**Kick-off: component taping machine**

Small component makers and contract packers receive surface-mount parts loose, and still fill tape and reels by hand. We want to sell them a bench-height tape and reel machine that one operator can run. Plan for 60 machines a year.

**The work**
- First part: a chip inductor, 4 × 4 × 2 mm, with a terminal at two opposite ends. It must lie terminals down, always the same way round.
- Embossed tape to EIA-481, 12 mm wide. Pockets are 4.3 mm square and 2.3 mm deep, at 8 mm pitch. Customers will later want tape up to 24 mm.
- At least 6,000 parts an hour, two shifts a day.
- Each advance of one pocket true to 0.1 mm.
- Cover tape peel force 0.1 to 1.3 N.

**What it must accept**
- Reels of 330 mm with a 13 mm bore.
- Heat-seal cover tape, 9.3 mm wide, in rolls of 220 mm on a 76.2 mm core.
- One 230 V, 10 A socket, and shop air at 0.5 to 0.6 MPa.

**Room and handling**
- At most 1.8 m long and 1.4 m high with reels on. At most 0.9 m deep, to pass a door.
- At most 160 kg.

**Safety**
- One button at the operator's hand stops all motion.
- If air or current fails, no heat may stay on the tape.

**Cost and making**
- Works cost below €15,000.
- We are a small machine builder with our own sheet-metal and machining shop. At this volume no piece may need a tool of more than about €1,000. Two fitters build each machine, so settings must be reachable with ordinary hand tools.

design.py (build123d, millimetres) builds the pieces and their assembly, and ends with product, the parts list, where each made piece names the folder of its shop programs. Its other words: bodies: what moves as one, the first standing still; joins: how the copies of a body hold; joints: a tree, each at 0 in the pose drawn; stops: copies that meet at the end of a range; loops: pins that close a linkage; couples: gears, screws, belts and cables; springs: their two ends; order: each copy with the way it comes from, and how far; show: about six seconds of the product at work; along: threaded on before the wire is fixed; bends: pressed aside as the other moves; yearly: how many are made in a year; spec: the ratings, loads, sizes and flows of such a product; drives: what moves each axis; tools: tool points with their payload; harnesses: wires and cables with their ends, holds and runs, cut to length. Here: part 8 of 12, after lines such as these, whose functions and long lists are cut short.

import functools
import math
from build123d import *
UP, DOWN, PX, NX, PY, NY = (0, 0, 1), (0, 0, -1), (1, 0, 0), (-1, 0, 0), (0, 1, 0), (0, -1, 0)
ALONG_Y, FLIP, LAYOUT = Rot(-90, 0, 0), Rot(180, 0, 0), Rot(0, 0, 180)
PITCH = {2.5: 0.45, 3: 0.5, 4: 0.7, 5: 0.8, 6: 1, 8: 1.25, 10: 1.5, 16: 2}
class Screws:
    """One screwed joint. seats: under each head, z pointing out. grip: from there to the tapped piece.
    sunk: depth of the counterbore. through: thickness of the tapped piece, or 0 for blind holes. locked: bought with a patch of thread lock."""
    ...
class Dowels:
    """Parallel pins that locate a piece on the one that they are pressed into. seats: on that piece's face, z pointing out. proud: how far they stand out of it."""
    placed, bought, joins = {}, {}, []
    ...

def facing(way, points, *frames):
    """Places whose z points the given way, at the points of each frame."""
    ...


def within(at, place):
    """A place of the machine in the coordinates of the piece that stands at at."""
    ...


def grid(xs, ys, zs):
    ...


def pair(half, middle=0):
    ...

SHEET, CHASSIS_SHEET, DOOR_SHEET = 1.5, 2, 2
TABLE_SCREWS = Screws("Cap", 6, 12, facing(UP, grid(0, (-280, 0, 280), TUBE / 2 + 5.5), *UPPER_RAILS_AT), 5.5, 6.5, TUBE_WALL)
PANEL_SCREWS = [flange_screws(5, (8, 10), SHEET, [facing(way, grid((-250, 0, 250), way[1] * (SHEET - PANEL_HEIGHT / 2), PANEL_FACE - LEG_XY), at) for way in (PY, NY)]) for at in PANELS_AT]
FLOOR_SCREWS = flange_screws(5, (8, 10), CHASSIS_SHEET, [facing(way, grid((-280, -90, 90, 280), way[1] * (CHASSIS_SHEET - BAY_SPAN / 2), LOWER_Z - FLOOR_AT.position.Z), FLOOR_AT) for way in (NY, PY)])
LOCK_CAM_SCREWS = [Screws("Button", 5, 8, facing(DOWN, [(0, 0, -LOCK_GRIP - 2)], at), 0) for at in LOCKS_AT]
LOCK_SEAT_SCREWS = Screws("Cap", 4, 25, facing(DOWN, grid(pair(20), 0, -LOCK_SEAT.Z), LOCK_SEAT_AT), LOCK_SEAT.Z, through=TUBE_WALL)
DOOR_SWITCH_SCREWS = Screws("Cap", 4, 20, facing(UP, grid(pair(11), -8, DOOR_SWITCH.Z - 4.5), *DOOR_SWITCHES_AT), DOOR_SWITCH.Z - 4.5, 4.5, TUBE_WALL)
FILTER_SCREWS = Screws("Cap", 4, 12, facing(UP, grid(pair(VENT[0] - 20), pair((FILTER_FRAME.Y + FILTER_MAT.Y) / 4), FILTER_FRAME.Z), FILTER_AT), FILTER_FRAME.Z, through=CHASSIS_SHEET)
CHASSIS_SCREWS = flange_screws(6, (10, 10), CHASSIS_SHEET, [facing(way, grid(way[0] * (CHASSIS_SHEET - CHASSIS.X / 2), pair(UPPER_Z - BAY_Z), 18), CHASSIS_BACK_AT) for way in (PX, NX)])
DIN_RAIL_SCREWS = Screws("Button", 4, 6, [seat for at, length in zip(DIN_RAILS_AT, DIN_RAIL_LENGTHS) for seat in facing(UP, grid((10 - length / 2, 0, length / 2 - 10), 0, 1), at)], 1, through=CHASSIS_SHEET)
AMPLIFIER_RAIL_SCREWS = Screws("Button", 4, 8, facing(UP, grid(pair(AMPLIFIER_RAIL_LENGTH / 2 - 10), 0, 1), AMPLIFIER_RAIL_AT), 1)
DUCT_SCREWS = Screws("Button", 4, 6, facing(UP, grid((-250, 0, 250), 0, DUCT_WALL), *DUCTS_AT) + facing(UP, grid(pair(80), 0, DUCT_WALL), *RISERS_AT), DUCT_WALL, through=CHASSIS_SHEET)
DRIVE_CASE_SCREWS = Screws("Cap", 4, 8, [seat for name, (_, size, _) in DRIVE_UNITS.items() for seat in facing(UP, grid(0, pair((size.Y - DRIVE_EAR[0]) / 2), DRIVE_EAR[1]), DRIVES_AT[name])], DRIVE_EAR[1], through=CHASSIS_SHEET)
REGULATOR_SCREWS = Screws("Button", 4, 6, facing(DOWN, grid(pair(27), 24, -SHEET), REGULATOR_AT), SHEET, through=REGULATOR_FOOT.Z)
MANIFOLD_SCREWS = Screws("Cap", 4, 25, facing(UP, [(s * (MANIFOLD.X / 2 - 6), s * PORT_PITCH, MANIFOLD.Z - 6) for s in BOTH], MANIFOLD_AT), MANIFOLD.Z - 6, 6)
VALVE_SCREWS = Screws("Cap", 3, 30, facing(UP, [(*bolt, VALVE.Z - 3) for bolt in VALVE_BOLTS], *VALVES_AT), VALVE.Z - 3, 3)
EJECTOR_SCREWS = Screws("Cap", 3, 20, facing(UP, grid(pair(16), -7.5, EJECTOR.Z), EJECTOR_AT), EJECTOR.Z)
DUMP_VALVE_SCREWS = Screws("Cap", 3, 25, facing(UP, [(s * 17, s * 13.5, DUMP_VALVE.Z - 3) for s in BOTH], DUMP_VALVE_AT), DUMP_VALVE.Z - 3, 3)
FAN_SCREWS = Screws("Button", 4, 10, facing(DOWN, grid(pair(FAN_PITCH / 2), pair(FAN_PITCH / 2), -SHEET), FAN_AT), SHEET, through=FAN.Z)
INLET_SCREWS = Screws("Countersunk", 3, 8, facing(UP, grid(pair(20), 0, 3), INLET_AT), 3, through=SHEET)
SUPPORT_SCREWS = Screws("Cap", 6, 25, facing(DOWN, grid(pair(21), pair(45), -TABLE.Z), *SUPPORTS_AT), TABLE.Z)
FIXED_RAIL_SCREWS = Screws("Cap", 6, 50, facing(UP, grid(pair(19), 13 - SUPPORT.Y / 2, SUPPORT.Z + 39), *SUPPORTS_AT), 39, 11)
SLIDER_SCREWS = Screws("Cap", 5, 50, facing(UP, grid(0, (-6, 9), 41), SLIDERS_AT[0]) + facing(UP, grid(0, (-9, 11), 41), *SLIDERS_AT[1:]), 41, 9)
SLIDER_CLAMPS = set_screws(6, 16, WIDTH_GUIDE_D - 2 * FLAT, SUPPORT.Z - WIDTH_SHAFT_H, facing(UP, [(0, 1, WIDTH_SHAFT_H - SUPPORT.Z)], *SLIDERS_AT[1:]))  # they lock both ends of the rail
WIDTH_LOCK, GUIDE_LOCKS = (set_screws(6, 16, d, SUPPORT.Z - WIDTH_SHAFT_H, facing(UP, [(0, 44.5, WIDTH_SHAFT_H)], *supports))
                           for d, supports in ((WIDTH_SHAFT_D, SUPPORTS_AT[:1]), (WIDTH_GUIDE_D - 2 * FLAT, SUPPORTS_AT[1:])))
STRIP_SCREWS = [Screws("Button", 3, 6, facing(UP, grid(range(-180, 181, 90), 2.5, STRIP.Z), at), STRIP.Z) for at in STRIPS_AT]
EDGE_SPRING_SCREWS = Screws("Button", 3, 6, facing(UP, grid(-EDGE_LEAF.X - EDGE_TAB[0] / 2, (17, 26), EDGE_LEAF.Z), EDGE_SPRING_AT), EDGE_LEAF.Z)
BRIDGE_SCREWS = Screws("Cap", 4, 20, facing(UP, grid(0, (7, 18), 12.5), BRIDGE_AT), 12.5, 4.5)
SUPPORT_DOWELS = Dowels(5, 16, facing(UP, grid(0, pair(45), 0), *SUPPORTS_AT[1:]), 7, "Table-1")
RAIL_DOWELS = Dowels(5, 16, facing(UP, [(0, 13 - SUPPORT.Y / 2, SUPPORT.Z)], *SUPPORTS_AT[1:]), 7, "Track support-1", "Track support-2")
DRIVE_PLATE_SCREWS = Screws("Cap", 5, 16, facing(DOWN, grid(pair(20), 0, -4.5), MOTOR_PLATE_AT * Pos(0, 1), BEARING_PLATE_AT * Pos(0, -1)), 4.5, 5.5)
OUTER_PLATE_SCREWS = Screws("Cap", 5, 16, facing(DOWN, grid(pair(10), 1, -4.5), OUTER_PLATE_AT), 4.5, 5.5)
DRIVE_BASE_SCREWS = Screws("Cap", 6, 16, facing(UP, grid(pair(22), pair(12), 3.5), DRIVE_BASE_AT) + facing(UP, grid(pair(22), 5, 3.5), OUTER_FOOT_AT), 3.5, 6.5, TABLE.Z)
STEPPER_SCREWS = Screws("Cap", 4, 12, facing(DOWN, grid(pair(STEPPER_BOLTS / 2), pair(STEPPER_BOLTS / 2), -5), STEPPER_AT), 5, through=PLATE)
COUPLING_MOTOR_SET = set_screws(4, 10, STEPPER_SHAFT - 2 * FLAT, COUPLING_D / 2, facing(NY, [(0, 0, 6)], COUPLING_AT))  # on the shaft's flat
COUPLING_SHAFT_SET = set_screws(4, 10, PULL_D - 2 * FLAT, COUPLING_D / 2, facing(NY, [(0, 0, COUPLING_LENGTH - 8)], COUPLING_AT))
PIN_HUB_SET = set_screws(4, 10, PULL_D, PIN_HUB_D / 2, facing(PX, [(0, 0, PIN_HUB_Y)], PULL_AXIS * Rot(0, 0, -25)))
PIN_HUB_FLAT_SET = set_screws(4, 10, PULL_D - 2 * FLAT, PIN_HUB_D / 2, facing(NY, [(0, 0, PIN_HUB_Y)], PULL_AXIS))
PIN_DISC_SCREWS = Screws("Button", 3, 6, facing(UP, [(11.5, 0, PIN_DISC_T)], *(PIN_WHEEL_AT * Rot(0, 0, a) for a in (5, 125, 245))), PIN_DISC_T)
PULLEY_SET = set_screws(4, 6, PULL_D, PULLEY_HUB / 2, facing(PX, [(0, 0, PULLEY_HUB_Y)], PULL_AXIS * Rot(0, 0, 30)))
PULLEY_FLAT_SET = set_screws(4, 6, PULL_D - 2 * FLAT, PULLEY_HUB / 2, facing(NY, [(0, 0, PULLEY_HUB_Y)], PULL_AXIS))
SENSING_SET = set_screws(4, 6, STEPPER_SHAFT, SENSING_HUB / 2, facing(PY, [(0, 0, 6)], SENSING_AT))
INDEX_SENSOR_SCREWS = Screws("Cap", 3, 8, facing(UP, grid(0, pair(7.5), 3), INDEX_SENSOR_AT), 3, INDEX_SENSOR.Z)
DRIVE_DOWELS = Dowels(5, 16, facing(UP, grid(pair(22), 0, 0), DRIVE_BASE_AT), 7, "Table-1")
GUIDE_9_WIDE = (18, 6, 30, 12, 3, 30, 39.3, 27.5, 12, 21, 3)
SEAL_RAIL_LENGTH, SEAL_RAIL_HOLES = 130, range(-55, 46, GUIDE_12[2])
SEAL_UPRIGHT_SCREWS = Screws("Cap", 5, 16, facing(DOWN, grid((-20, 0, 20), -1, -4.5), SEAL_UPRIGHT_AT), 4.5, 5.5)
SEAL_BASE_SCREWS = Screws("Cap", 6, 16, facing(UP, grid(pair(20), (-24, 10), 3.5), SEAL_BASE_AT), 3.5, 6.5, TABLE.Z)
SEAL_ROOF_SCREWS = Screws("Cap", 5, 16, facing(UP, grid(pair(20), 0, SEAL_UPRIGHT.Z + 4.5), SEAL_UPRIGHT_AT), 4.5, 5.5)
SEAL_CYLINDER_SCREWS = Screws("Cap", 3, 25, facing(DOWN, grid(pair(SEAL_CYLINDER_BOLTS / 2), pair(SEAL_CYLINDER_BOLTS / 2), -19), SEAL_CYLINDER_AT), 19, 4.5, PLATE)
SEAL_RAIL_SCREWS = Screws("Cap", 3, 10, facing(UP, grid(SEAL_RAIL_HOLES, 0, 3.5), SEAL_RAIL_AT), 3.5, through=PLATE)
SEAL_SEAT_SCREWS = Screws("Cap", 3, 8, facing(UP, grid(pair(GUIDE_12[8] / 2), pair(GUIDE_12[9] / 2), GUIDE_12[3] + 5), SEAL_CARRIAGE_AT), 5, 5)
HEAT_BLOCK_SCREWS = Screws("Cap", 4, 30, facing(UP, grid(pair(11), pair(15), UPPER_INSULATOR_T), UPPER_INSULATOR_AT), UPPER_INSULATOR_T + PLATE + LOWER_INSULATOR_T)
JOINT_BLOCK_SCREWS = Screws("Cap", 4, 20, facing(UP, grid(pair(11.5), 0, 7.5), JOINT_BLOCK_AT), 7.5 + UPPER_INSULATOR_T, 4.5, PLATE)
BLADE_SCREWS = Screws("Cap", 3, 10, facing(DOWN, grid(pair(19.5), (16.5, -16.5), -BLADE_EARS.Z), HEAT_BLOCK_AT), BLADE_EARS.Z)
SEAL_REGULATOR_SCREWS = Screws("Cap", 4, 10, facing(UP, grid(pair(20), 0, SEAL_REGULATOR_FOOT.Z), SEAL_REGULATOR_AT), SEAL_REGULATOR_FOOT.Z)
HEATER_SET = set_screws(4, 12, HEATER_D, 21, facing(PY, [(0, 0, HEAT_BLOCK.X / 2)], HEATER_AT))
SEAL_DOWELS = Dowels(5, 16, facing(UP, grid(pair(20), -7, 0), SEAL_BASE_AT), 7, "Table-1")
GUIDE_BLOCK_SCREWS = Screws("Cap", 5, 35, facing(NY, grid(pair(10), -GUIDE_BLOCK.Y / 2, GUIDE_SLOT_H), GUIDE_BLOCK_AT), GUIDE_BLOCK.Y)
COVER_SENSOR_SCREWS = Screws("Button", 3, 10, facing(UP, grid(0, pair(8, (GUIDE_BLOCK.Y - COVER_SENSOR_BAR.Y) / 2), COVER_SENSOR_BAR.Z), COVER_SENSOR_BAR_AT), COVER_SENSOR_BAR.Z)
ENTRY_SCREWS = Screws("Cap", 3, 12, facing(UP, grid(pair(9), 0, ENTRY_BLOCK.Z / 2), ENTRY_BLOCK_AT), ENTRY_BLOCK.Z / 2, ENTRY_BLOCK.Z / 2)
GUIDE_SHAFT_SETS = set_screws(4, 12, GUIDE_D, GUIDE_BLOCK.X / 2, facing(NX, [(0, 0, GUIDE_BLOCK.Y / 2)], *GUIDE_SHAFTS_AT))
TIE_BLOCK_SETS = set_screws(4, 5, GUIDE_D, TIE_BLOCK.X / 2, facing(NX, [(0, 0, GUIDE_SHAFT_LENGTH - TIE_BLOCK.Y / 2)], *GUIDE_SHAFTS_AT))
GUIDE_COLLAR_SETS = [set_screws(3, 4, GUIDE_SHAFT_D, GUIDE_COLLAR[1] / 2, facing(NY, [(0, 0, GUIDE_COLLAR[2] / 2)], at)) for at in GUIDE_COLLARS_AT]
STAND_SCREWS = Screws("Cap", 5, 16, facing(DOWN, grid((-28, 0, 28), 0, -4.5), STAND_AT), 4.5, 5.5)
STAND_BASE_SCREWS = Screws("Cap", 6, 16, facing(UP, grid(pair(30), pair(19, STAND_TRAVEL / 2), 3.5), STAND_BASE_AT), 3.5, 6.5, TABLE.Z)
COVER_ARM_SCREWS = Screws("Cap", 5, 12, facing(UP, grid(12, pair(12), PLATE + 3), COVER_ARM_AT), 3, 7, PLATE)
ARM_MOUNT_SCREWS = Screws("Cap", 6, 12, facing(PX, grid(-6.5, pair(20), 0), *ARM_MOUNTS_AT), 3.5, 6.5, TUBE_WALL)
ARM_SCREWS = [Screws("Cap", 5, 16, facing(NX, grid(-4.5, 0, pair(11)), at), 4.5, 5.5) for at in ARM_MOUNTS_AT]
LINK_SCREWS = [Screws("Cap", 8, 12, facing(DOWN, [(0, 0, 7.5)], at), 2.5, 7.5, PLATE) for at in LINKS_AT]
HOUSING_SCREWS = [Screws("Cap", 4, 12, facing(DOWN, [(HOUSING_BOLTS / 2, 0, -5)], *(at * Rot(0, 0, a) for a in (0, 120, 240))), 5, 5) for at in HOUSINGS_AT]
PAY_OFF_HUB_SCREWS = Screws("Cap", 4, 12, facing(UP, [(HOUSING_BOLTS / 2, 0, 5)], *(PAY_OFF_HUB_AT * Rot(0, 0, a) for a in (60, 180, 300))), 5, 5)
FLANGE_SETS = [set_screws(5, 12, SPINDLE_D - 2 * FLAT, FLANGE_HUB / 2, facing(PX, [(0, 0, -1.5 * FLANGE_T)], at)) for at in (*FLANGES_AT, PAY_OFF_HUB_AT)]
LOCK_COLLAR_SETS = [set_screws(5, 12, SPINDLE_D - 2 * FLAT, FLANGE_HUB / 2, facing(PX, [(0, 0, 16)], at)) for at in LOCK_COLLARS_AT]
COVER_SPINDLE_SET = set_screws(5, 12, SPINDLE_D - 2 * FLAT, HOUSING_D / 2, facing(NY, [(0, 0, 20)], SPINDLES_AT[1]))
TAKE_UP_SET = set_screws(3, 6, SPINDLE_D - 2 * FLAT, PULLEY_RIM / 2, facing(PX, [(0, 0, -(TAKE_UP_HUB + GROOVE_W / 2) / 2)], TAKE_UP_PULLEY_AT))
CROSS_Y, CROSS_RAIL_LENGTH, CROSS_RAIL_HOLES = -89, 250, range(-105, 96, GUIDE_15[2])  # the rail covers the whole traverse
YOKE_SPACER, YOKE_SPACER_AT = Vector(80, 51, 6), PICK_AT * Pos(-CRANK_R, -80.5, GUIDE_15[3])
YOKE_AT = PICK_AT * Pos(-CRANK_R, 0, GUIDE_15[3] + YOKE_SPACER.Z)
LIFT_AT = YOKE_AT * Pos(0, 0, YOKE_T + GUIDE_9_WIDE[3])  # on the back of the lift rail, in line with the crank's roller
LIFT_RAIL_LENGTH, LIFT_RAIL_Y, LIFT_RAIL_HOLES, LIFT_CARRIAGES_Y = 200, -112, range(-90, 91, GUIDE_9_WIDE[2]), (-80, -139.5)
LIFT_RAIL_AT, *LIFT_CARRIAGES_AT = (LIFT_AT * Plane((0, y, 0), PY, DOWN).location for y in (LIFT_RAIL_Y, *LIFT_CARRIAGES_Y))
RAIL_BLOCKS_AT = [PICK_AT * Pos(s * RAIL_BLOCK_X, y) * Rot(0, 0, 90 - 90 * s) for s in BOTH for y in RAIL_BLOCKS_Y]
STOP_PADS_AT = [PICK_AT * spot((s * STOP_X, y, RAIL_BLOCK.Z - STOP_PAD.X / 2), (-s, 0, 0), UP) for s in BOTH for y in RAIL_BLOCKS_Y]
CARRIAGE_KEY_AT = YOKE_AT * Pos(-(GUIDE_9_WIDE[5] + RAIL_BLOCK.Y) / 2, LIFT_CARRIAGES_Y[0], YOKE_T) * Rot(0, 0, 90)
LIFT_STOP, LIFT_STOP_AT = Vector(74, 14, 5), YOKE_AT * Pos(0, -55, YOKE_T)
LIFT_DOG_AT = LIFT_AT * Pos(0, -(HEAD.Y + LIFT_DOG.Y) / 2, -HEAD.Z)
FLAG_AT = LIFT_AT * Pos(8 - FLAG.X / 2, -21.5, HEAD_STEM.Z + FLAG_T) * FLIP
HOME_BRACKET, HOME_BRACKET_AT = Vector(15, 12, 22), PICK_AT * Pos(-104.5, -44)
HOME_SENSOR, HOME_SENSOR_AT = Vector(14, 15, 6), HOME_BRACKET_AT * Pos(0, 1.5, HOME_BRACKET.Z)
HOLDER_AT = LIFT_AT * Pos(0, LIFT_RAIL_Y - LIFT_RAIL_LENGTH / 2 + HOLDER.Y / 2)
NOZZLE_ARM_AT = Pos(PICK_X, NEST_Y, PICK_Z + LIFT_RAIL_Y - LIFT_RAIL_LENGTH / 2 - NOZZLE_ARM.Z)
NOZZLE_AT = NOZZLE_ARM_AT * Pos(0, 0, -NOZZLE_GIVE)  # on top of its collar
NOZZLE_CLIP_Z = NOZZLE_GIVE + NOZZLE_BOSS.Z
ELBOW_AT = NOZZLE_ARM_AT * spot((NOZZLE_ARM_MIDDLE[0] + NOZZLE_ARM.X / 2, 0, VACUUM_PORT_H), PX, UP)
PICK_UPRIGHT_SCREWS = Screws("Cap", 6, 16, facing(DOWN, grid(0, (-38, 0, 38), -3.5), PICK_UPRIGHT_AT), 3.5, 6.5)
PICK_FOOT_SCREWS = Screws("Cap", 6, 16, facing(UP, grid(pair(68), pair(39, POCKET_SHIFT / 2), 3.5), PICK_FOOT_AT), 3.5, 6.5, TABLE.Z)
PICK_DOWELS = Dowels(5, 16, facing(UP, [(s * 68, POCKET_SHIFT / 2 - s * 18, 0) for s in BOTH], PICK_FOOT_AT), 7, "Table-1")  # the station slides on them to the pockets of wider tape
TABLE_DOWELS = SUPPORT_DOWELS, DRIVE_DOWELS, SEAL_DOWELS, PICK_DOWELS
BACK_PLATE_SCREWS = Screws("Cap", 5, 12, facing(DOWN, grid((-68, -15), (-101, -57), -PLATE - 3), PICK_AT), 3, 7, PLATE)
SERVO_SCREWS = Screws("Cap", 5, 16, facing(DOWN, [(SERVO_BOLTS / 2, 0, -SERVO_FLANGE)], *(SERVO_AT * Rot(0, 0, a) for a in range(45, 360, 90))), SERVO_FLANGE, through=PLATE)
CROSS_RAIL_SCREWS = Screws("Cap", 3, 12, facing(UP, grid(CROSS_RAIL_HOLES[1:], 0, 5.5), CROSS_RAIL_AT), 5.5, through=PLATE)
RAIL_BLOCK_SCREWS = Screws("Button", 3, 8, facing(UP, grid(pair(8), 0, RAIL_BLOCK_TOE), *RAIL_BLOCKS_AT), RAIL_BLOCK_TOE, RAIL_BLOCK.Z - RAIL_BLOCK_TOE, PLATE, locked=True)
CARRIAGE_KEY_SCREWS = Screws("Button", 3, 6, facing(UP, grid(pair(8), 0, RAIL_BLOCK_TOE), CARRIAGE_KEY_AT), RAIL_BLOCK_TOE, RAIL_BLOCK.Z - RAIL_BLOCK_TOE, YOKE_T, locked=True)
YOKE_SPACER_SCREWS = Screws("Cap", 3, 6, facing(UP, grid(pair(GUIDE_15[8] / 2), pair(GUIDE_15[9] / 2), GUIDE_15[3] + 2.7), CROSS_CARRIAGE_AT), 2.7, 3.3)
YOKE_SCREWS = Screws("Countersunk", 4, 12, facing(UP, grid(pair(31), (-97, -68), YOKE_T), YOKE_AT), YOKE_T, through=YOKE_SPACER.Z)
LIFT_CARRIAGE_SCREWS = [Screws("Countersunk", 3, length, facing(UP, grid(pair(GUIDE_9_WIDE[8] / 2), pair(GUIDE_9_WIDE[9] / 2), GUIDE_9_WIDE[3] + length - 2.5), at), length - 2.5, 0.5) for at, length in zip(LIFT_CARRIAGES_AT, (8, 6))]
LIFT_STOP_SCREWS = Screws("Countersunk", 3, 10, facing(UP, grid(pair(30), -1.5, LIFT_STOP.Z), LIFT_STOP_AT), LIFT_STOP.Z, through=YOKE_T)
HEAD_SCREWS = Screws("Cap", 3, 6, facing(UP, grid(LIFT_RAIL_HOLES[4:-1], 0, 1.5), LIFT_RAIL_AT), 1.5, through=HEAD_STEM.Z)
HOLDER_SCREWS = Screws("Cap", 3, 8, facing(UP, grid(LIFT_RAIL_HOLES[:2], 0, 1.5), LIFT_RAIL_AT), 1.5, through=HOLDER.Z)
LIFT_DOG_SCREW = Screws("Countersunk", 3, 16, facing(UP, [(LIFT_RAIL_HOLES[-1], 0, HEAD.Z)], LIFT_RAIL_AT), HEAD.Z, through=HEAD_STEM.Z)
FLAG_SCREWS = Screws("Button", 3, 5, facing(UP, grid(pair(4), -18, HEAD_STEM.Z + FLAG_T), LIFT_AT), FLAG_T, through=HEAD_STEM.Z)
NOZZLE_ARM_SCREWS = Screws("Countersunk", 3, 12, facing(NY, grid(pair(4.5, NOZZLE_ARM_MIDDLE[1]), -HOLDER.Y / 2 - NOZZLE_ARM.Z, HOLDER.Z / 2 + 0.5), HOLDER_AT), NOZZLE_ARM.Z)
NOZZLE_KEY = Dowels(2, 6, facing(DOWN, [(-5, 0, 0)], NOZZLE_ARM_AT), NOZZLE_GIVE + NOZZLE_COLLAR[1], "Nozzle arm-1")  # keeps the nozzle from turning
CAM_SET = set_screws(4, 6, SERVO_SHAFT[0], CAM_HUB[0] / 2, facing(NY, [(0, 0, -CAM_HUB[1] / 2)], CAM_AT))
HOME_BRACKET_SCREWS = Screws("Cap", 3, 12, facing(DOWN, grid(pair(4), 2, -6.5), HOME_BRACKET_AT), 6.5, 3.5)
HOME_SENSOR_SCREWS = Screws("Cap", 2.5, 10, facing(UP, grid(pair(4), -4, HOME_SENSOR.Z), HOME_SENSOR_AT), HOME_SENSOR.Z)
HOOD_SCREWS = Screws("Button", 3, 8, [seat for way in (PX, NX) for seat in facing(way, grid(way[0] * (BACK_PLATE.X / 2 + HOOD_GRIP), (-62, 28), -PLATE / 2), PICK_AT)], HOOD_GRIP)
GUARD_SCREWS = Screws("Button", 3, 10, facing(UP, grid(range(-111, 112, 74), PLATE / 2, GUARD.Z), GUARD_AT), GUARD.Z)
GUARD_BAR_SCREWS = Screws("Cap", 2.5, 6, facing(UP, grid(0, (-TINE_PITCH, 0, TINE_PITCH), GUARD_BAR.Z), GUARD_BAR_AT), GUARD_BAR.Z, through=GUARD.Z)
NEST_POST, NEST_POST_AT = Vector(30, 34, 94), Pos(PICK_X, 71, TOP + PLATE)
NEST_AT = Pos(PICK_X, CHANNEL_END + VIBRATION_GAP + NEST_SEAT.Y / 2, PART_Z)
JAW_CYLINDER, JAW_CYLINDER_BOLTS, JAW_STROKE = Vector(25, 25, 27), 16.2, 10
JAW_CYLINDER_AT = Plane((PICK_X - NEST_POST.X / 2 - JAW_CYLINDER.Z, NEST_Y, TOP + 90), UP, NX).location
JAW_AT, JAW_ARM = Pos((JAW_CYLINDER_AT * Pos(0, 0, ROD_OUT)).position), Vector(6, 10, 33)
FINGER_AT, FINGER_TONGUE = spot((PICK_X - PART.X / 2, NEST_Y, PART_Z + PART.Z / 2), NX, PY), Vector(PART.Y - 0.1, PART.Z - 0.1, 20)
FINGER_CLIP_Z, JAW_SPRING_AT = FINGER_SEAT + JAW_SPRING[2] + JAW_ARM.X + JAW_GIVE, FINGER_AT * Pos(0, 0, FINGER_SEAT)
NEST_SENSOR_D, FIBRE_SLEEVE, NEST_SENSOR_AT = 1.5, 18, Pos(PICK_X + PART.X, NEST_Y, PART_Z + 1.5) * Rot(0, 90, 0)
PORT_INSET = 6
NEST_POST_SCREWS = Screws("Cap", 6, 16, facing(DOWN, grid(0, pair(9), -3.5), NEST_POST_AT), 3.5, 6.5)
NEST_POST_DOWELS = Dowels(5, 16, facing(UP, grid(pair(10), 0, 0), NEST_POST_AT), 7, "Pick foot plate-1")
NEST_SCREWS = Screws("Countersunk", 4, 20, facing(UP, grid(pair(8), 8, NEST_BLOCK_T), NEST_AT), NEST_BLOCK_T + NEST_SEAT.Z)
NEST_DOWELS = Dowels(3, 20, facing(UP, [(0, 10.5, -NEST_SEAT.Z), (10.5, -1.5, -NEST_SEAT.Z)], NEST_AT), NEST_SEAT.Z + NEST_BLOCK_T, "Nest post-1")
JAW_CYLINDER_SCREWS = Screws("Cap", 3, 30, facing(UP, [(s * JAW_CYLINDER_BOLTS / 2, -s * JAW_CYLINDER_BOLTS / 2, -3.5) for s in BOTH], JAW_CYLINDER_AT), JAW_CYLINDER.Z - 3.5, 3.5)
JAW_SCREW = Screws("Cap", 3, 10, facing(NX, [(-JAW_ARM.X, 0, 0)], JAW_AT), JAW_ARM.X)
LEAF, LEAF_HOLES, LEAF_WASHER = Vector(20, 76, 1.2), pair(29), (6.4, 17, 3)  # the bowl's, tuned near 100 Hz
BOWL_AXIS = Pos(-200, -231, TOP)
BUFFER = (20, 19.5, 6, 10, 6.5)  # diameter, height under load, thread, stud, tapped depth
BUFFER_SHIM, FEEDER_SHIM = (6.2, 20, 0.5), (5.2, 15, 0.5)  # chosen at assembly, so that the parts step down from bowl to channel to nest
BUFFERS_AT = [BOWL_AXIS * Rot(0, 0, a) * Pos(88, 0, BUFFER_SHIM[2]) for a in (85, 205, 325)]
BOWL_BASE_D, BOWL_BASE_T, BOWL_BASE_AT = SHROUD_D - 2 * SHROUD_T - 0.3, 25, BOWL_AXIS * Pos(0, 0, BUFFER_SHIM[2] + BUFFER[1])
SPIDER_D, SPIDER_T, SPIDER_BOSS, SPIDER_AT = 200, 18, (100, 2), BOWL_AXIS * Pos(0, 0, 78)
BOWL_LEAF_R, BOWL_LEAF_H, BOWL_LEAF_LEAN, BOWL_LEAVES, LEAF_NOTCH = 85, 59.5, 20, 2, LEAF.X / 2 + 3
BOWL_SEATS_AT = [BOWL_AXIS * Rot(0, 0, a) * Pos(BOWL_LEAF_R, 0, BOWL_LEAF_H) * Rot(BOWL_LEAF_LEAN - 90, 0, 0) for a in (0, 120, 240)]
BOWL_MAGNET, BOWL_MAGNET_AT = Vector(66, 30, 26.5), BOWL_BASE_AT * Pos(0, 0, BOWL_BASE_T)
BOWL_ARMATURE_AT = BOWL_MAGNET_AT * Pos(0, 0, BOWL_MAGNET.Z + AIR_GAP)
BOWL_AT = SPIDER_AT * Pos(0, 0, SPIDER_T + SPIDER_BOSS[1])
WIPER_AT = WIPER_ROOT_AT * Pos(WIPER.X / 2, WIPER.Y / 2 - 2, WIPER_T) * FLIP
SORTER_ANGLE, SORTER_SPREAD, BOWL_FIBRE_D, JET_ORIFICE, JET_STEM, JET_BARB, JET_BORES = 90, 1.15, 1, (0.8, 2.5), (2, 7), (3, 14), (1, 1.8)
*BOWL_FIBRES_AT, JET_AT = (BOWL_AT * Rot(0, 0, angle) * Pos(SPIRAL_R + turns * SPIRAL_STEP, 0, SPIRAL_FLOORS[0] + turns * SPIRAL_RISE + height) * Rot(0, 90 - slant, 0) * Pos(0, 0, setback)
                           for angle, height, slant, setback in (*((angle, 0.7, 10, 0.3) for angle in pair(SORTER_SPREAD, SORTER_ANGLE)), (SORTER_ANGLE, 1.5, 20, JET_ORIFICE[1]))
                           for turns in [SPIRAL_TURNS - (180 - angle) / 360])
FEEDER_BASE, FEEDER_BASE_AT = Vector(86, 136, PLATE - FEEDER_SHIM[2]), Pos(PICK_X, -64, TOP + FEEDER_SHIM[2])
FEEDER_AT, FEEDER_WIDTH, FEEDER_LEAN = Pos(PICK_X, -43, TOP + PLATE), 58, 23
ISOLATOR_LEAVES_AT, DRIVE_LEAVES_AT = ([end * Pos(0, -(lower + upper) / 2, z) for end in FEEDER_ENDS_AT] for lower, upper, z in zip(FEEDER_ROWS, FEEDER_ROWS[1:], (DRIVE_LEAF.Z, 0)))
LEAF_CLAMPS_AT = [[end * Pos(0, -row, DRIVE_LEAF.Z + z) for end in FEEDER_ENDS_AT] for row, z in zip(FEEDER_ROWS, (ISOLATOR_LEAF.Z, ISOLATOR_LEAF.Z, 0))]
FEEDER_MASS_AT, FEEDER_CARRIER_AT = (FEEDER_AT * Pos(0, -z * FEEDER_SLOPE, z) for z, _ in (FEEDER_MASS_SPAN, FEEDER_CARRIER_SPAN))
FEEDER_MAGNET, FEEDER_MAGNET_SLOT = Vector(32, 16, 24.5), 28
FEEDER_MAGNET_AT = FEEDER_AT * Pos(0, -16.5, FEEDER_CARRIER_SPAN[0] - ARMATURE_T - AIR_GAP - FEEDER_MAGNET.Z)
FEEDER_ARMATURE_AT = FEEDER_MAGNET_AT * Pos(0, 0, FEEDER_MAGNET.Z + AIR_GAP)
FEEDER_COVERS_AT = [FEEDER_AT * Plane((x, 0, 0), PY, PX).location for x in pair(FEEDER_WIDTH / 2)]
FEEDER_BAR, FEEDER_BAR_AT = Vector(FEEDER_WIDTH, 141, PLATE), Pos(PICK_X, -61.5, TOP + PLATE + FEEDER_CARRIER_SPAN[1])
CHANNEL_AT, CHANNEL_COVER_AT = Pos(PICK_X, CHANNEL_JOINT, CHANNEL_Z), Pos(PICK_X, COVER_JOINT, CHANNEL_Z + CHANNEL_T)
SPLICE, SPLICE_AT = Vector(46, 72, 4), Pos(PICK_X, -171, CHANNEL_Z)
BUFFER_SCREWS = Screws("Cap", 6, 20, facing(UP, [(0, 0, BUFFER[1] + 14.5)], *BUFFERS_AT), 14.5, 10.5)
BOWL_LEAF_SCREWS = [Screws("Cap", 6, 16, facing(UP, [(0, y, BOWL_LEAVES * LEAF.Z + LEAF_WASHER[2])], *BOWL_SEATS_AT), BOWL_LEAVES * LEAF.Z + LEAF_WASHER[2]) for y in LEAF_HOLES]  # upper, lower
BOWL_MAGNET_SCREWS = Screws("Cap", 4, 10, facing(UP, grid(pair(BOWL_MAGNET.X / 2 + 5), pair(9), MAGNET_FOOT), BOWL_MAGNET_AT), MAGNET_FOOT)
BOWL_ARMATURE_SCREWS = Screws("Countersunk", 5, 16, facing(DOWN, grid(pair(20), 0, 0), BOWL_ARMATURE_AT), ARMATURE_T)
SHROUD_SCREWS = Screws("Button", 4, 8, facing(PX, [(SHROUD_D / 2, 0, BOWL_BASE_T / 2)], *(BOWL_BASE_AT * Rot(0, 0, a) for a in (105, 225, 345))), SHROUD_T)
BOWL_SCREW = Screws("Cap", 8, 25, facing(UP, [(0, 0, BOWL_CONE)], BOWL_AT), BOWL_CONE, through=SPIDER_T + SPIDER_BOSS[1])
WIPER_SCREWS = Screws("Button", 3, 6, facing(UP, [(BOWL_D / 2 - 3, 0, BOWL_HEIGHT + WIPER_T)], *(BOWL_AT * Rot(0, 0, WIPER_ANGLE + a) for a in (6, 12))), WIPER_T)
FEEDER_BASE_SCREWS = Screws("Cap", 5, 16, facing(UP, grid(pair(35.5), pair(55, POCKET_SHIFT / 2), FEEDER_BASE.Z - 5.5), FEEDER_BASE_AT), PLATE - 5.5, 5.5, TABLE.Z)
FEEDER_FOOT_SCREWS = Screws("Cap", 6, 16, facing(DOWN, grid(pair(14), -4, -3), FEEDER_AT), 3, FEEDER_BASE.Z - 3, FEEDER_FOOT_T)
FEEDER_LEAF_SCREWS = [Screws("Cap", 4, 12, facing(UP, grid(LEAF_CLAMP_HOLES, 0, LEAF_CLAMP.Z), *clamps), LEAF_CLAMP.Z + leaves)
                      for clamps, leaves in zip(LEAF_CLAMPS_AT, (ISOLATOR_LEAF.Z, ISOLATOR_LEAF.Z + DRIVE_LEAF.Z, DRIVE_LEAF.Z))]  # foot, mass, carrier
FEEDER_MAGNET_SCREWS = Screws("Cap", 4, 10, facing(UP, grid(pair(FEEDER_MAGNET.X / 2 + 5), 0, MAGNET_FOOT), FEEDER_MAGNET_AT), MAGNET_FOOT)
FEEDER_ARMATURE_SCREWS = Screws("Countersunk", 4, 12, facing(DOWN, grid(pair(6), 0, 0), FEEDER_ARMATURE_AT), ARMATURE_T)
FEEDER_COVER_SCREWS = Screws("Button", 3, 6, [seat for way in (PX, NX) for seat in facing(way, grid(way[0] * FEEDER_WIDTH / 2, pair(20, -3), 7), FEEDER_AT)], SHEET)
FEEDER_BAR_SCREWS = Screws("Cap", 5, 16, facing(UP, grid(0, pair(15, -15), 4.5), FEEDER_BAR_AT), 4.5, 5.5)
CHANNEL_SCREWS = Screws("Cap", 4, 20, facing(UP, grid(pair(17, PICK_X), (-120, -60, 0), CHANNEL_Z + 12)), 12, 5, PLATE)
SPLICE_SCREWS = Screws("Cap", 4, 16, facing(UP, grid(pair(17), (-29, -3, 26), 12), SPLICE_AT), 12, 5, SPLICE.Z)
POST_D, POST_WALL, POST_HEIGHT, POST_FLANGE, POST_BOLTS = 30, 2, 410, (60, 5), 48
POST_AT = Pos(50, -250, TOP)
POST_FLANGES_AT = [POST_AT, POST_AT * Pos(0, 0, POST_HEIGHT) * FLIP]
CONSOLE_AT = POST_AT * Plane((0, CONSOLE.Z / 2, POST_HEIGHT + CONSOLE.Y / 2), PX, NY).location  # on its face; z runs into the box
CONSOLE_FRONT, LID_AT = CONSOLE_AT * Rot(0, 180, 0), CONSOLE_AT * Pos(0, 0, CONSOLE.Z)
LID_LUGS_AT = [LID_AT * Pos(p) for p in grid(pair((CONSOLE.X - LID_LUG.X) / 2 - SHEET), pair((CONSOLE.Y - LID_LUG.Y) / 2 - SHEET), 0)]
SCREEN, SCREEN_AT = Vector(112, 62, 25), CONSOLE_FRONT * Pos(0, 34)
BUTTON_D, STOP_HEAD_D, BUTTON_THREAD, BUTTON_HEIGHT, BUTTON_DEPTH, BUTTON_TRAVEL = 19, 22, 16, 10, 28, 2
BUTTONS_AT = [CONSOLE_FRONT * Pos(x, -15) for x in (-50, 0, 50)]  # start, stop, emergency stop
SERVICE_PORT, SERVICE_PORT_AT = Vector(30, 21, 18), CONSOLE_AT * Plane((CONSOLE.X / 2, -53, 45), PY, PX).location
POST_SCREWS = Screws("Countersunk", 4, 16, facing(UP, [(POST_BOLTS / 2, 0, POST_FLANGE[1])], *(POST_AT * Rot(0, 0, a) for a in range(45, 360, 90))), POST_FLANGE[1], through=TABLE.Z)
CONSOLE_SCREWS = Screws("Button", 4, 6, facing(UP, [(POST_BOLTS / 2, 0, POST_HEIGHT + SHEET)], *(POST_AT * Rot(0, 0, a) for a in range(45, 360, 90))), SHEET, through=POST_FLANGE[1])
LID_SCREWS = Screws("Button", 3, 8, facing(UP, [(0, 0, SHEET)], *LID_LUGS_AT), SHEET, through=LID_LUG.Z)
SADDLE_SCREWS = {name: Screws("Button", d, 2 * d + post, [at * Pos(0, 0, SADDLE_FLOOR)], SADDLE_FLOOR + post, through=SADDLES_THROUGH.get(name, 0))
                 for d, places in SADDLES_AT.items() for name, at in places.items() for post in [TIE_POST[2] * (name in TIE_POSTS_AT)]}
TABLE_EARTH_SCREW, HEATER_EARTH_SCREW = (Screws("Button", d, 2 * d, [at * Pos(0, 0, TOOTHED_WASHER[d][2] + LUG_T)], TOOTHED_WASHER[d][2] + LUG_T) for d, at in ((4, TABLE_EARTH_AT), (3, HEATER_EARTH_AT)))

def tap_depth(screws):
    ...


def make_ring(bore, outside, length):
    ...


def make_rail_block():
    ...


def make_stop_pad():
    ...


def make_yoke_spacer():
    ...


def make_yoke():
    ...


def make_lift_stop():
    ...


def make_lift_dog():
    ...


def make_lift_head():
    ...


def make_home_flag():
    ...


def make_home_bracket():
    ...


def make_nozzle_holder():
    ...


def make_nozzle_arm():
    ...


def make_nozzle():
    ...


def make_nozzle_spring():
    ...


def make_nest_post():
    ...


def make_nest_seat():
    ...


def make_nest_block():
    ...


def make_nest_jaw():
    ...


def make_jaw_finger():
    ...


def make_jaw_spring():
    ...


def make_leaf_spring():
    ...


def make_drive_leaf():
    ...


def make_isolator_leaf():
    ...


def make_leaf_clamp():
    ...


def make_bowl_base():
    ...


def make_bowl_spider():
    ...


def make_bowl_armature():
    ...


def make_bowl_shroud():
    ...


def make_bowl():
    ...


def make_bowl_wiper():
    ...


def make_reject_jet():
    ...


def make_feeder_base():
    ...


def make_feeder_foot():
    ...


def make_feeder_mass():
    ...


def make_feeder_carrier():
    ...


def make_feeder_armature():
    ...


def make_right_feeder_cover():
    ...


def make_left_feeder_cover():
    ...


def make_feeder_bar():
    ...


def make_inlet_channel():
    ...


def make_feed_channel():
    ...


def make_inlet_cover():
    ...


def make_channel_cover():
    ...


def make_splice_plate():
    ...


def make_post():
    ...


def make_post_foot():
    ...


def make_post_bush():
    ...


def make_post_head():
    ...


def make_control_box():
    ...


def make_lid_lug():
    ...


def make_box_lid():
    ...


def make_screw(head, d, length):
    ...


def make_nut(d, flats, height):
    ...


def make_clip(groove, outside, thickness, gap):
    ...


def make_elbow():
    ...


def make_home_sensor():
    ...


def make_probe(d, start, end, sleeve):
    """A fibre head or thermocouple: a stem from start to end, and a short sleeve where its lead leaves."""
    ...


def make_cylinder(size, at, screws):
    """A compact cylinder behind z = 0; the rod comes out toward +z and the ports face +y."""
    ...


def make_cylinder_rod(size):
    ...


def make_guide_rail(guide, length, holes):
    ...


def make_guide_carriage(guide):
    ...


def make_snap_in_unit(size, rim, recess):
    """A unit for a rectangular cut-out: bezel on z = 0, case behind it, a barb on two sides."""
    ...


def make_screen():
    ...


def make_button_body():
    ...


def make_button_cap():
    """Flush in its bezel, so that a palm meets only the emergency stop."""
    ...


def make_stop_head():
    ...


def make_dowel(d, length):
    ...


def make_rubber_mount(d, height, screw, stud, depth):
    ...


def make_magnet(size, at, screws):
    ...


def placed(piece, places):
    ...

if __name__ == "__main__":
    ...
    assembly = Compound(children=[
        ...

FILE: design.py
        *placed(make_rail_block(), [*RAIL_BLOCKS_AT, CARRIAGE_KEY_AT]),  # Rail block
        LAYOUT * YOKE_SPACER_AT * make_yoke_spacer(),  # Yoke spacer-1
        LAYOUT * YOKE_AT * make_yoke(),  # Yoke-1
        LAYOUT * LIFT_STOP_AT * make_lift_stop(),  # Lift stop-1
        LAYOUT * LIFT_DOG_AT * make_lift_dog(),  # Lift dog-1
        *placed(make_stop_pad(), STOP_PADS_AT),  # Stop pad
        LAYOUT * LIFT_RAIL_AT * make_guide_rail(GUIDE_9_WIDE, LIFT_RAIL_LENGTH, LIFT_RAIL_HOLES),  # Lift rail-1
        *placed(make_guide_carriage(GUIDE_9_WIDE), LIFT_CARRIAGES_AT),  # Lift carriage
        LAYOUT * LIFT_AT * make_lift_head(),  # Lift head-1
        LAYOUT * FLAG_AT * make_home_flag(),  # Home flag-1
        LAYOUT * HOME_BRACKET_AT * make_home_bracket(),  # Home bracket-1
        LAYOUT * HOME_SENSOR_AT * make_home_sensor(),  # Home sensor-1
        LAYOUT * HOLDER_AT * make_nozzle_holder(),  # Nozzle holder-1
        LAYOUT * NOZZLE_ARM_AT * make_nozzle_arm(),  # Nozzle arm-1
        LAYOUT * NOZZLE_AT * make_nozzle(),  # Nozzle-1
        LAYOUT * ELBOW_AT * make_elbow(),  # Barbed elbow-1
        LAYOUT * NOZZLE_AT * make_nozzle_spring(),  # Nozzle spring-1
        LAYOUT * NOZZLE_AT * Pos(0, 0, NOZZLE_CLIP_Z) * make_clip(2.3, 6, 0.6, 1.9),  # E-clip 2.3-1

        LAYOUT * NEST_POST_AT * make_nest_post(),  # Nest post-1
        LAYOUT * NEST_AT * make_nest_seat(),  # Nest seat-1
        LAYOUT * NEST_AT * make_nest_block(),  # Nest block-1
        LAYOUT * JAW_AT * make_nest_jaw(),  # Nest jaw-1
        LAYOUT * FINGER_AT * make_jaw_finger(),  # Jaw finger-1
        LAYOUT * JAW_SPRING_AT * make_jaw_spring(),  # Jaw spring-1
        LAYOUT * FINGER_AT * Pos(0, 0, FINGER_CLIP_Z) * make_clip(2.3, 6, 0.6, 1.9),  # E-clip 2.3-2
        LAYOUT * JAW_CYLINDER_AT * make_cylinder(JAW_CYLINDER, JAW_CYLINDER_AT, JAW_CYLINDER_SCREWS),  # Jaw cylinder-1
        LAYOUT * JAW_CYLINDER_AT * make_cylinder_rod(JAW_CYLINDER),  # Jaw cylinder rod-1

        *placed(make_ring(*BUFFER_SHIM), [at * FLIP for at in BUFFERS_AT]),  # Bowl shim
        *placed(make_rubber_mount(*BUFFER), BUFFERS_AT),  # Rubber mount
        *placed(make_ring(*FEEDER_SHIM), [seat * Pos(0, 0, -FEEDER_BASE_SCREWS.grip) for seat in FEEDER_BASE_SCREWS.seats]),  # Feeder shim
        LAYOUT * BOWL_BASE_AT * make_bowl_base(),  # Bowl base-1
        *placed(make_leaf_spring(), [at * Pos(0, 0, k * LEAF.Z) for k in range(BOWL_LEAVES) for at in BOWL_SEATS_AT]),  # Leaf spring
        *placed(make_drive_leaf(), DRIVE_LEAVES_AT),  # Drive leaf
        *placed(make_isolator_leaf(), ISOLATOR_LEAVES_AT),  # Isolator leaf
        *placed(make_ring(*LEAF_WASHER), [seat * FLIP for screws in BOWL_LEAF_SCREWS for seat in screws.seats]),  # Leaf washer
        *placed(make_leaf_clamp(), sum(LEAF_CLAMPS_AT, [])),  # Leaf clamp
        LAYOUT * BOWL_MAGNET_AT * make_magnet(BOWL_MAGNET, BOWL_MAGNET_AT, BOWL_MAGNET_SCREWS),  # Bowl magnet-1
        LAYOUT * BOWL_ARMATURE_AT * make_bowl_armature(),  # Bowl armature-1
        LAYOUT * SPIDER_AT * make_bowl_spider(),  # Bowl spider-1
        LAYOUT * BOWL_AXIS * make_bowl_shroud(),  # Bowl shroud-1
        LAYOUT * BOWL_AT * make_bowl(),  # Bowl-1
        LAYOUT * WIPER_AT * make_bowl_wiper(),  # Bowl wiper-1
        *placed(make_probe(BOWL_FIBRE_D - 0.03, 0, FIBRE_SLEEVE, 2.2), BOWL_FIBRES_AT),  # Bowl fibre
        LAYOUT * JET_AT * make_reject_jet(),  # Reject jet-1
        LAYOUT * FEEDER_BASE_AT * make_feeder_base(),  # Feeder base-1
        LAYOUT * FEEDER_AT * make_feeder_foot(),  # Feeder foot-1
        LAYOUT * FEEDER_MASS_AT * make_feeder_mass(),  # Feeder mass-1
        LAYOUT * FEEDER_MAGNET_AT * make_magnet(FEEDER_MAGNET, FEEDER_MAGNET_AT, FEEDER_MAGNET_SCREWS),  # Feeder magnet-1
        LAYOUT * FEEDER_ARMATURE_AT * make_feeder_armature(),  # Feeder armature-1
        LAYOUT * FEEDER_CARRIER_AT * make_feeder_carrier(),  # Feeder carrier-1
        LAYOUT * FEEDER_COVERS_AT[0] * make_right_feeder_cover(),  # Right feeder cover-1
        LAYOUT * FEEDER_COVERS_AT[1] * make_left_feeder_cover(),  # Left feeder cover-1
        LAYOUT * FEEDER_BAR_AT * make_feeder_bar(),  # Feeder bar-1
        LAYOUT * CHANNEL_AT * make_feed_channel(),  # Feed channel-1
        LAYOUT * CHANNEL_AT * make_inlet_channel(),  # Inlet channel-1
        LAYOUT * CHANNEL_COVER_AT * make_channel_cover(),  # Channel cover-1
        LAYOUT * CHANNEL_COVER_AT * make_inlet_cover(),  # Inlet cover-1
        LAYOUT * SPLICE_AT * make_splice_plate(),  # Splice plate-1

        LAYOUT * POST_AT * Pos(0, 0, POST_FLANGE[1]) * make_post(),  # Post-1
        LAYOUT * POST_FLANGES_AT[0] * make_post_foot(),  # Post foot-1
        LAYOUT * POST_AT * make_post_bush(),  # Post bush-1
        LAYOUT * POST_FLANGES_AT[1] * make_post_head(),  # Post head-1
        LAYOUT * CONSOLE_AT * make_control_box(),  # Control box-1
        *placed(make_lid_lug(), LID_LUGS_AT),  # Lid lug
        LAYOUT * LID_AT * make_box_lid(),  # Box lid-1

        LAYOUT * SCREEN_AT * make_screen(),  # Touch screen-1
        LAYOUT * SERVICE_PORT_AT * make_snap_in_unit(SERVICE_PORT, 1.2, (13, 5.5, 9)),  # Service socket-1
        *placed(make_button_body(), BUTTONS_AT[:2]),  # Button body
        LAYOUT * BUTTONS_AT[0] * make_button_cap(),  # Start button-1
        LAYOUT * BUTTONS_AT[1] * make_button_cap(),  # Stop button-1
        LAYOUT * BUTTONS_AT[2] * make_button_body(),  # Emergency stop body-1
        LAYOUT * BUTTONS_AT[2] * make_stop_head(),  # Emergency stop head-1
        *placed(make_nut(BUTTON_THREAD, 19, 3), [at * Pos(0, 0, -SHEET - 3) for at in BUTTONS_AT]),  # Button nut

        *placed(make_dowel(2, 6), Dowels.placed["Dowel 2x6"]),  # Dowel 2x6
        *placed(make_dowel(3, 20), Dowels.placed["Dowel 3x20"]),  # Dowel 3x20
        *placed(make_dowel(5, 16), Dowels.placed["Dowel 5x16"]),  # Dowel 5x16
        *placed(make_screw("Button", 3, 5), Screws.placed["Button screw M3x5"]),  # Button screw M3x5
        *placed(make_screw("Button", 3, 6), Screws.placed["Button screw M3x6"]),  # Button screw M3x6
        *placed(make_screw("Button", 3, 8), Screws.placed["Button screw M3x8"]),  # Button screw M3x8
        *placed(make_screw("Button", 3, 6), Screws.placed["Button screw M3x6 with thread lock"]),  # Button screw M3x6 with thread lock
        *placed(make_screw("Button", 3, 8), Screws.placed["Button screw M3x8 with thread lock"]),  # Button screw M3x8 with thread lock
        *placed(make_screw("Button", 3, 10), Screws.placed["Button screw M3x10"]),  # Button screw M3x10
        *placed(make_screw("Button", 4, 6), Screws.placed["Button screw M4x6"]),  # Button screw M4x6
        *placed(make_screw("Button", 4, 8), Screws.placed["Button screw M4x8"]),  # Button screw M4x8
        *placed(make_screw("Button", 4, 10), Screws.placed["Button screw M4x10"]),  # Button screw M4x10
        *placed(make_screw("Button", 4, 40), Screws.placed["Button screw M4x40"]),  # Button screw M4x40
        *placed(make_screw("Button", 5, 8), Screws.placed["Button screw M5x8"]),  # Button screw M5x8
        *placed(make_screw("Button", 5, 10), Screws.placed["Button screw M5x10"]),  # Button screw M5x10
        *placed(make_screw("Button", 6, 10), Screws.placed["Button screw M6x10"]),  # Button screw M6x10
        *placed(make_screw("Cap", 2.5, 6), Screws.placed["Cap screw M2.5x6"]),  # Cap screw M2.5x6
        *placed(make_screw("Cap", 2.5, 10), Screws.placed["Cap screw M2.5x10"]),  # Cap screw M2.5x10
        *placed(make_screw("Cap", 3, 6), Screws.placed["Cap screw M3x6"]),  # Cap screw M3x6
        *placed(make_screw("Cap", 3, 8), Screws.placed["Cap screw M3x8"]),  # Cap screw M3x8
        *placed(make_screw("Cap", 3, 10), Screws.placed["Cap screw M3x10"]),  # Cap screw M3x10
        *placed(make_screw("Cap", 3, 12), Screws.placed["Cap screw M3x12"]),  # Cap screw M3x12
        *placed(make_screw("Cap", 3, 20), Screws.placed["Cap screw M3x20"]),  # Cap screw M3x20
        *placed(make_screw("Cap", 3, 25), Screws.placed["Cap screw M3x25"]),  # Cap screw M3x25
        *placed(make_screw("Cap", 3, 30), Screws.placed["Cap screw M3x30"]),  # Cap screw M3x30
        *placed(make_screw("Cap", 4, 8), Screws.placed["Cap screw M4x8"]),  # Cap screw M4x8
        *placed(make_screw("Cap", 4, 10), Screws.placed["Cap screw M4x10"]),  # Cap screw M4x10
        *placed(make_screw("Cap", 4, 12), Screws.placed["Cap screw M4x12"]),  # Cap screw M4x12
        *placed(make_screw("Cap", 4, 16), Screws.placed["Cap screw M4x16"]),  # Cap screw M4x16
        *placed(make_screw("Cap", 4, 20), Screws.placed["Cap screw M4x20"]),  # Cap screw M4x20
        *placed(make_screw("Cap", 4, 25), Screws.placed["Cap screw M4x25"]),  # Cap screw M4x25
        *placed(make_screw("Cap", 4, 30), Screws.placed["Cap screw M4x30"]),  # Cap screw M4x30
        *placed(make_screw("Cap", 5, 12), Screws.placed["Cap screw M5x12"]),  # Cap screw M5x12
        *placed(make_screw("Cap", 5, 16), Screws.placed["Cap screw M5x16"]),  # Cap screw M5x16
        *placed(make_screw("Cap", 5, 35), Screws.placed["Cap screw M5x35"]),  # Cap screw M5x35
        *placed(make_screw("Cap", 5, 50), Screws.placed["Cap screw M5x50"]),  # Cap screw M5x50
        *placed(make_screw("Cap", 6, 12), Screws.placed["Cap screw M6x12"]),  # Cap screw M6x12
        *placed(make_screw("Cap", 6, 16), Screws.placed["Cap screw M6x16"]),  # Cap screw M6x16
        *placed(make_screw("Cap", 6, 20), Screws.placed["Cap screw M6x20"]),  # Cap screw M6x20
        *placed(make_screw("Cap", 6, 25), Screws.placed["Cap screw M6x25"]),  # Cap screw M6x25
        *placed(make_screw("Cap", 6, 50), Screws.placed["Cap screw M6x50"]),  # Cap screw M6x50
        *placed(make_screw("Cap", 8, 12), Screws.placed["Cap screw M8x12"]),  # Cap screw M8x12
        *placed(make_screw("Cap", 8, 25), Screws.placed["Cap screw M8x25"]),  # Cap screw M8x25
        *placed(make_screw("Countersunk", 3, 6), Screws.placed["Countersunk screw M3x6"]),  # Countersunk screw M3x6
        *placed(make_screw("Countersunk", 3, 8), Screws.placed["Countersunk screw M3x8"]),  # Countersunk screw M3x8
        *placed(make_screw("Countersunk", 3, 10), Screws.placed["Countersunk screw M3x10"]),  # Countersunk screw M3x10
        *placed(make_screw("Countersunk", 3, 12), Screws.placed["Countersunk screw M3x12"]),  # Countersunk screw M3x12
        *placed(make_screw("Countersunk", 3, 16), Screws.placed["Countersunk screw M3x16"]),  # Countersunk screw M3x16
        *placed(make_screw("Countersunk", 4, 12), Screws.placed["Countersunk screw M4x12"]),  # Countersunk screw M4x12
        *placed(make_screw("Countersunk", 4, 16), Screws.placed["Countersunk screw M4x16"]),  # Countersunk screw M4x16
        *placed(make_screw("Countersunk", 4, 20), Screws.placed["Countersunk screw M4x20"]),  # Countersunk screw M4x20
        *placed(make_screw("Countersunk", 5, 16), Screws.placed["Countersunk screw M5x16"]),  # Countersunk screw M5x16
        *placed(make_screw("Set", 3, 4), Screws.placed["Set screw M3x4"]),  # Set screw M3x4
        *placed(make_screw("Set", 3, 6), Screws.placed["Set screw M3x6"]),  # Set screw M3x6
        *placed(make_screw("Set", 4, 5), Screws.placed["Set screw M4x5"]),  # Set screw M4x5
        *placed(make_screw("Set", 4, 6), Screws.placed["Set screw M4x6"]),  # Set screw M4x6
        *placed(make_screw("Set", 4, 10), Screws.placed["Set screw M4x10"]),  # Set screw M4x10
        *placed(make_screw("Set", 4, 12), Screws.placed["Set screw M4x12"]),  # Set screw M4x12
        *placed(make_screw("Set", 5, 12), Screws.placed["Set screw M5x12"]),  # Set screw M5x12
        *placed(make_screw("Set", 6, 16), Screws.placed["Set screw M6x16"]),  # Set screw M6x16
    ])


# ================================================================ Product
def copies(name, *numbers):
    """copies("Leg", 4) is Leg-1 to Leg-4, copies("Leg", 2, 3) Leg-2 to Leg-3."""
    first, last = numbers if len(numbers) == 2 else (1, *numbers)
    return [f"{name}-{k}" for k in range(first, last + 1)]


def xyz(vector):
    return [round(v, 6) + 0.0 for v in vector]


def point(at):
    """A place of the layout as a point of the product."""
    return xyz((LAYOUT * at).position)


def toward(direction):
    """A direction or move of the layout as one of the product."""
    return point(Pos(*direction))


def way(at, local=UP):
    """A direction of a place as one of the layout."""
    return xyz((at * Pos(local)).position - at.position)


def put(*names, by=UP, travel=60):
    """One step of the order; a name without a number is the first copy."""
    return {"put": [name if name[0] == "@" or name.rpartition("-")[2].isdigit() else f"{name}-1" for name in names], "from": toward(by), "travel": travel}


def led(*names, path):
    return {"put": put(*names)["put"], "path": [toward(move) for move in path]}


def fit(*joints, then=()):
    """The steps that drive these screws, one for each direction. then: the rest of the way out of a closed room."""
    steps = []
    for screws in joints:
        ways = [way(seat) for seat in screws.seats]
        for out in (w for k, w in enumerate(ways) if w not in ways[:k]):
            names, travel = [name for name, w in zip(screws.copies, ways) if w == out], screws.length + screws.sunk + 8
            steps.append(led(*names, path=[[travel * v for v in out], *then]) if then else put(*names, by=out, travel=travel))
    return steps


def group(name, *steps):
    return {"group": name, "steps": list(steps)}


def thread(d, mouth, depth, male=False, pitch=None):
    """A thread that runs down from a place of the piece."""
    return {"male": male, "d": d, "pitch": pitch or PITCH[d], "from": xyz(mouth.position), "to": xyz((mouth * Pos(0, 0, -depth)).position)}


def threads_for(at, *joints):
    return [thread(screws.d, within(at, seat) * Pos(0, 0, -screws.grip), tap_depth(screws)) for screws in joints for seat in screws.seats]


def carriage_threads(guide):
    return [thread(3, Pos(hole), guide[10]) for hole in grid(pair(guide[8] / 2), pair(guide[9] / 2), guide[3])]


def port_threads(size):
    return [thread(5, port, 4.5) for port in facing(PY, grid(0, size.Y / 2, (-PORT_INSET, PORT_INSET - size.Z)))]


def buffer_threads(height, d, stud, depth):
    return [thread(d, Location(), stud, True), thread(d, Pos(0, 0, height), depth)]


def coat(material, finish):
    """A bare colour is dyed anodising on machined aluminium, and paint on all else."""
    if " " in finish or finish[0] != "#":
        return finish
    return f"{finish} anodised" if material == ALU else f"{finish} paint"


def made(material, finish, names, **more):
    """Pieces of one material and finish; the folder is named after the piece unless one is given."""
    return {name: {"folder": name.lower().replace(" ", "_").replace("-", "_"), "material": material, "finish": coat(material, finish), **more} for name in names.split(", ")}


def bought(name, material, finish, grams, **more):
    return {"bought": name, "material": material, "finish": coat(material, finish), "grams": grams, **more}


ALU, STEEL, SHEET_STEEL, SHAFT_STEEL, NITRIDING_STEEL = "aluminium 6061-T6", "mild steel S235", "steel DC01", "steel C45", "nitriding steel 31CrMoV9"
TOOL_STEEL, STAINLESS, FREE_STAINLESS, BRONZE, ACETAL = "tool steel O1", "stainless steel 304", "stainless steel 303", "bronze CuSn12", "acetal (POM)"
GREY, MID_GREY, TEAL, DEEP_TEAL, CYAN, SLATE, PETROL, NAVY, BLUE, INDIGO, VIOLET, PURPLE, PLUM, MAUVE, PINK, MAGENTA, ROSE, BRICK, SALMON, RED, CRIMSON, ORANGE, OCHRE, YELLOW, OLIVE, LIME, GREEN = (
    f"#{colour}" for colour in "8f94a7 7c7c7c 3f7c7c 065852 0d98aa 3a5f7c 04527f 032a54 3228b2 40407c 4a1480 7c057c 7c407c 7c5d7c b455af b21a84 b32550 7c4040 a54241 7c0404 7c1321 b3722f 7c5305 b2a61a 7c7c40 7fb343 407c40".split())
STEPPER_NAME = "NEMA stepper motor 23, 56 x 54, double shaft 8, 1.2 N m, 2.8 A"
SERVO_NAME = "AC servo motor 60 flange, short frame 120 long, high-inertia rotor, 0.4 kW, 3000 rpm, 1.27 N m, 230 V, with 24 V holding brake"
SERVO_TORQUE, SERVO_PEAK = 1.27, 3.8  # N m; the crank is keyed straight on its shaft
SEAL_CYLINDER_NAME, JAW_CYLINDER_NAME = "thin air cylinder 16 x 5, inside thread M3", "thin air cylinder 12 x 10, inside thread M3"
SEAL_GUIDE_NAME = f"profile rail and carriage miniature 12, long, {SEAL_RAIL_LENGTH} long, 3.72 kN"
CROSS_GUIDE_NAME = f"profile rail and carriage miniature 15, long, {CROSS_RAIL_LENGTH} long, 6.37 kN"
LIFT_GUIDE_NAME = f"profile rail and two carriages miniature wide 9, standard, {LIFT_RAIL_LENGTH} long, 2.75 kN"
BOWL_MAGNET_NAME, FEEDER_MAGNET_NAME = "vibrator electromagnet actuator EI 66 with armature, 230 V 60 VA", "vibrator electromagnet actuator EI 32 with armature, 230 V 12 VA"
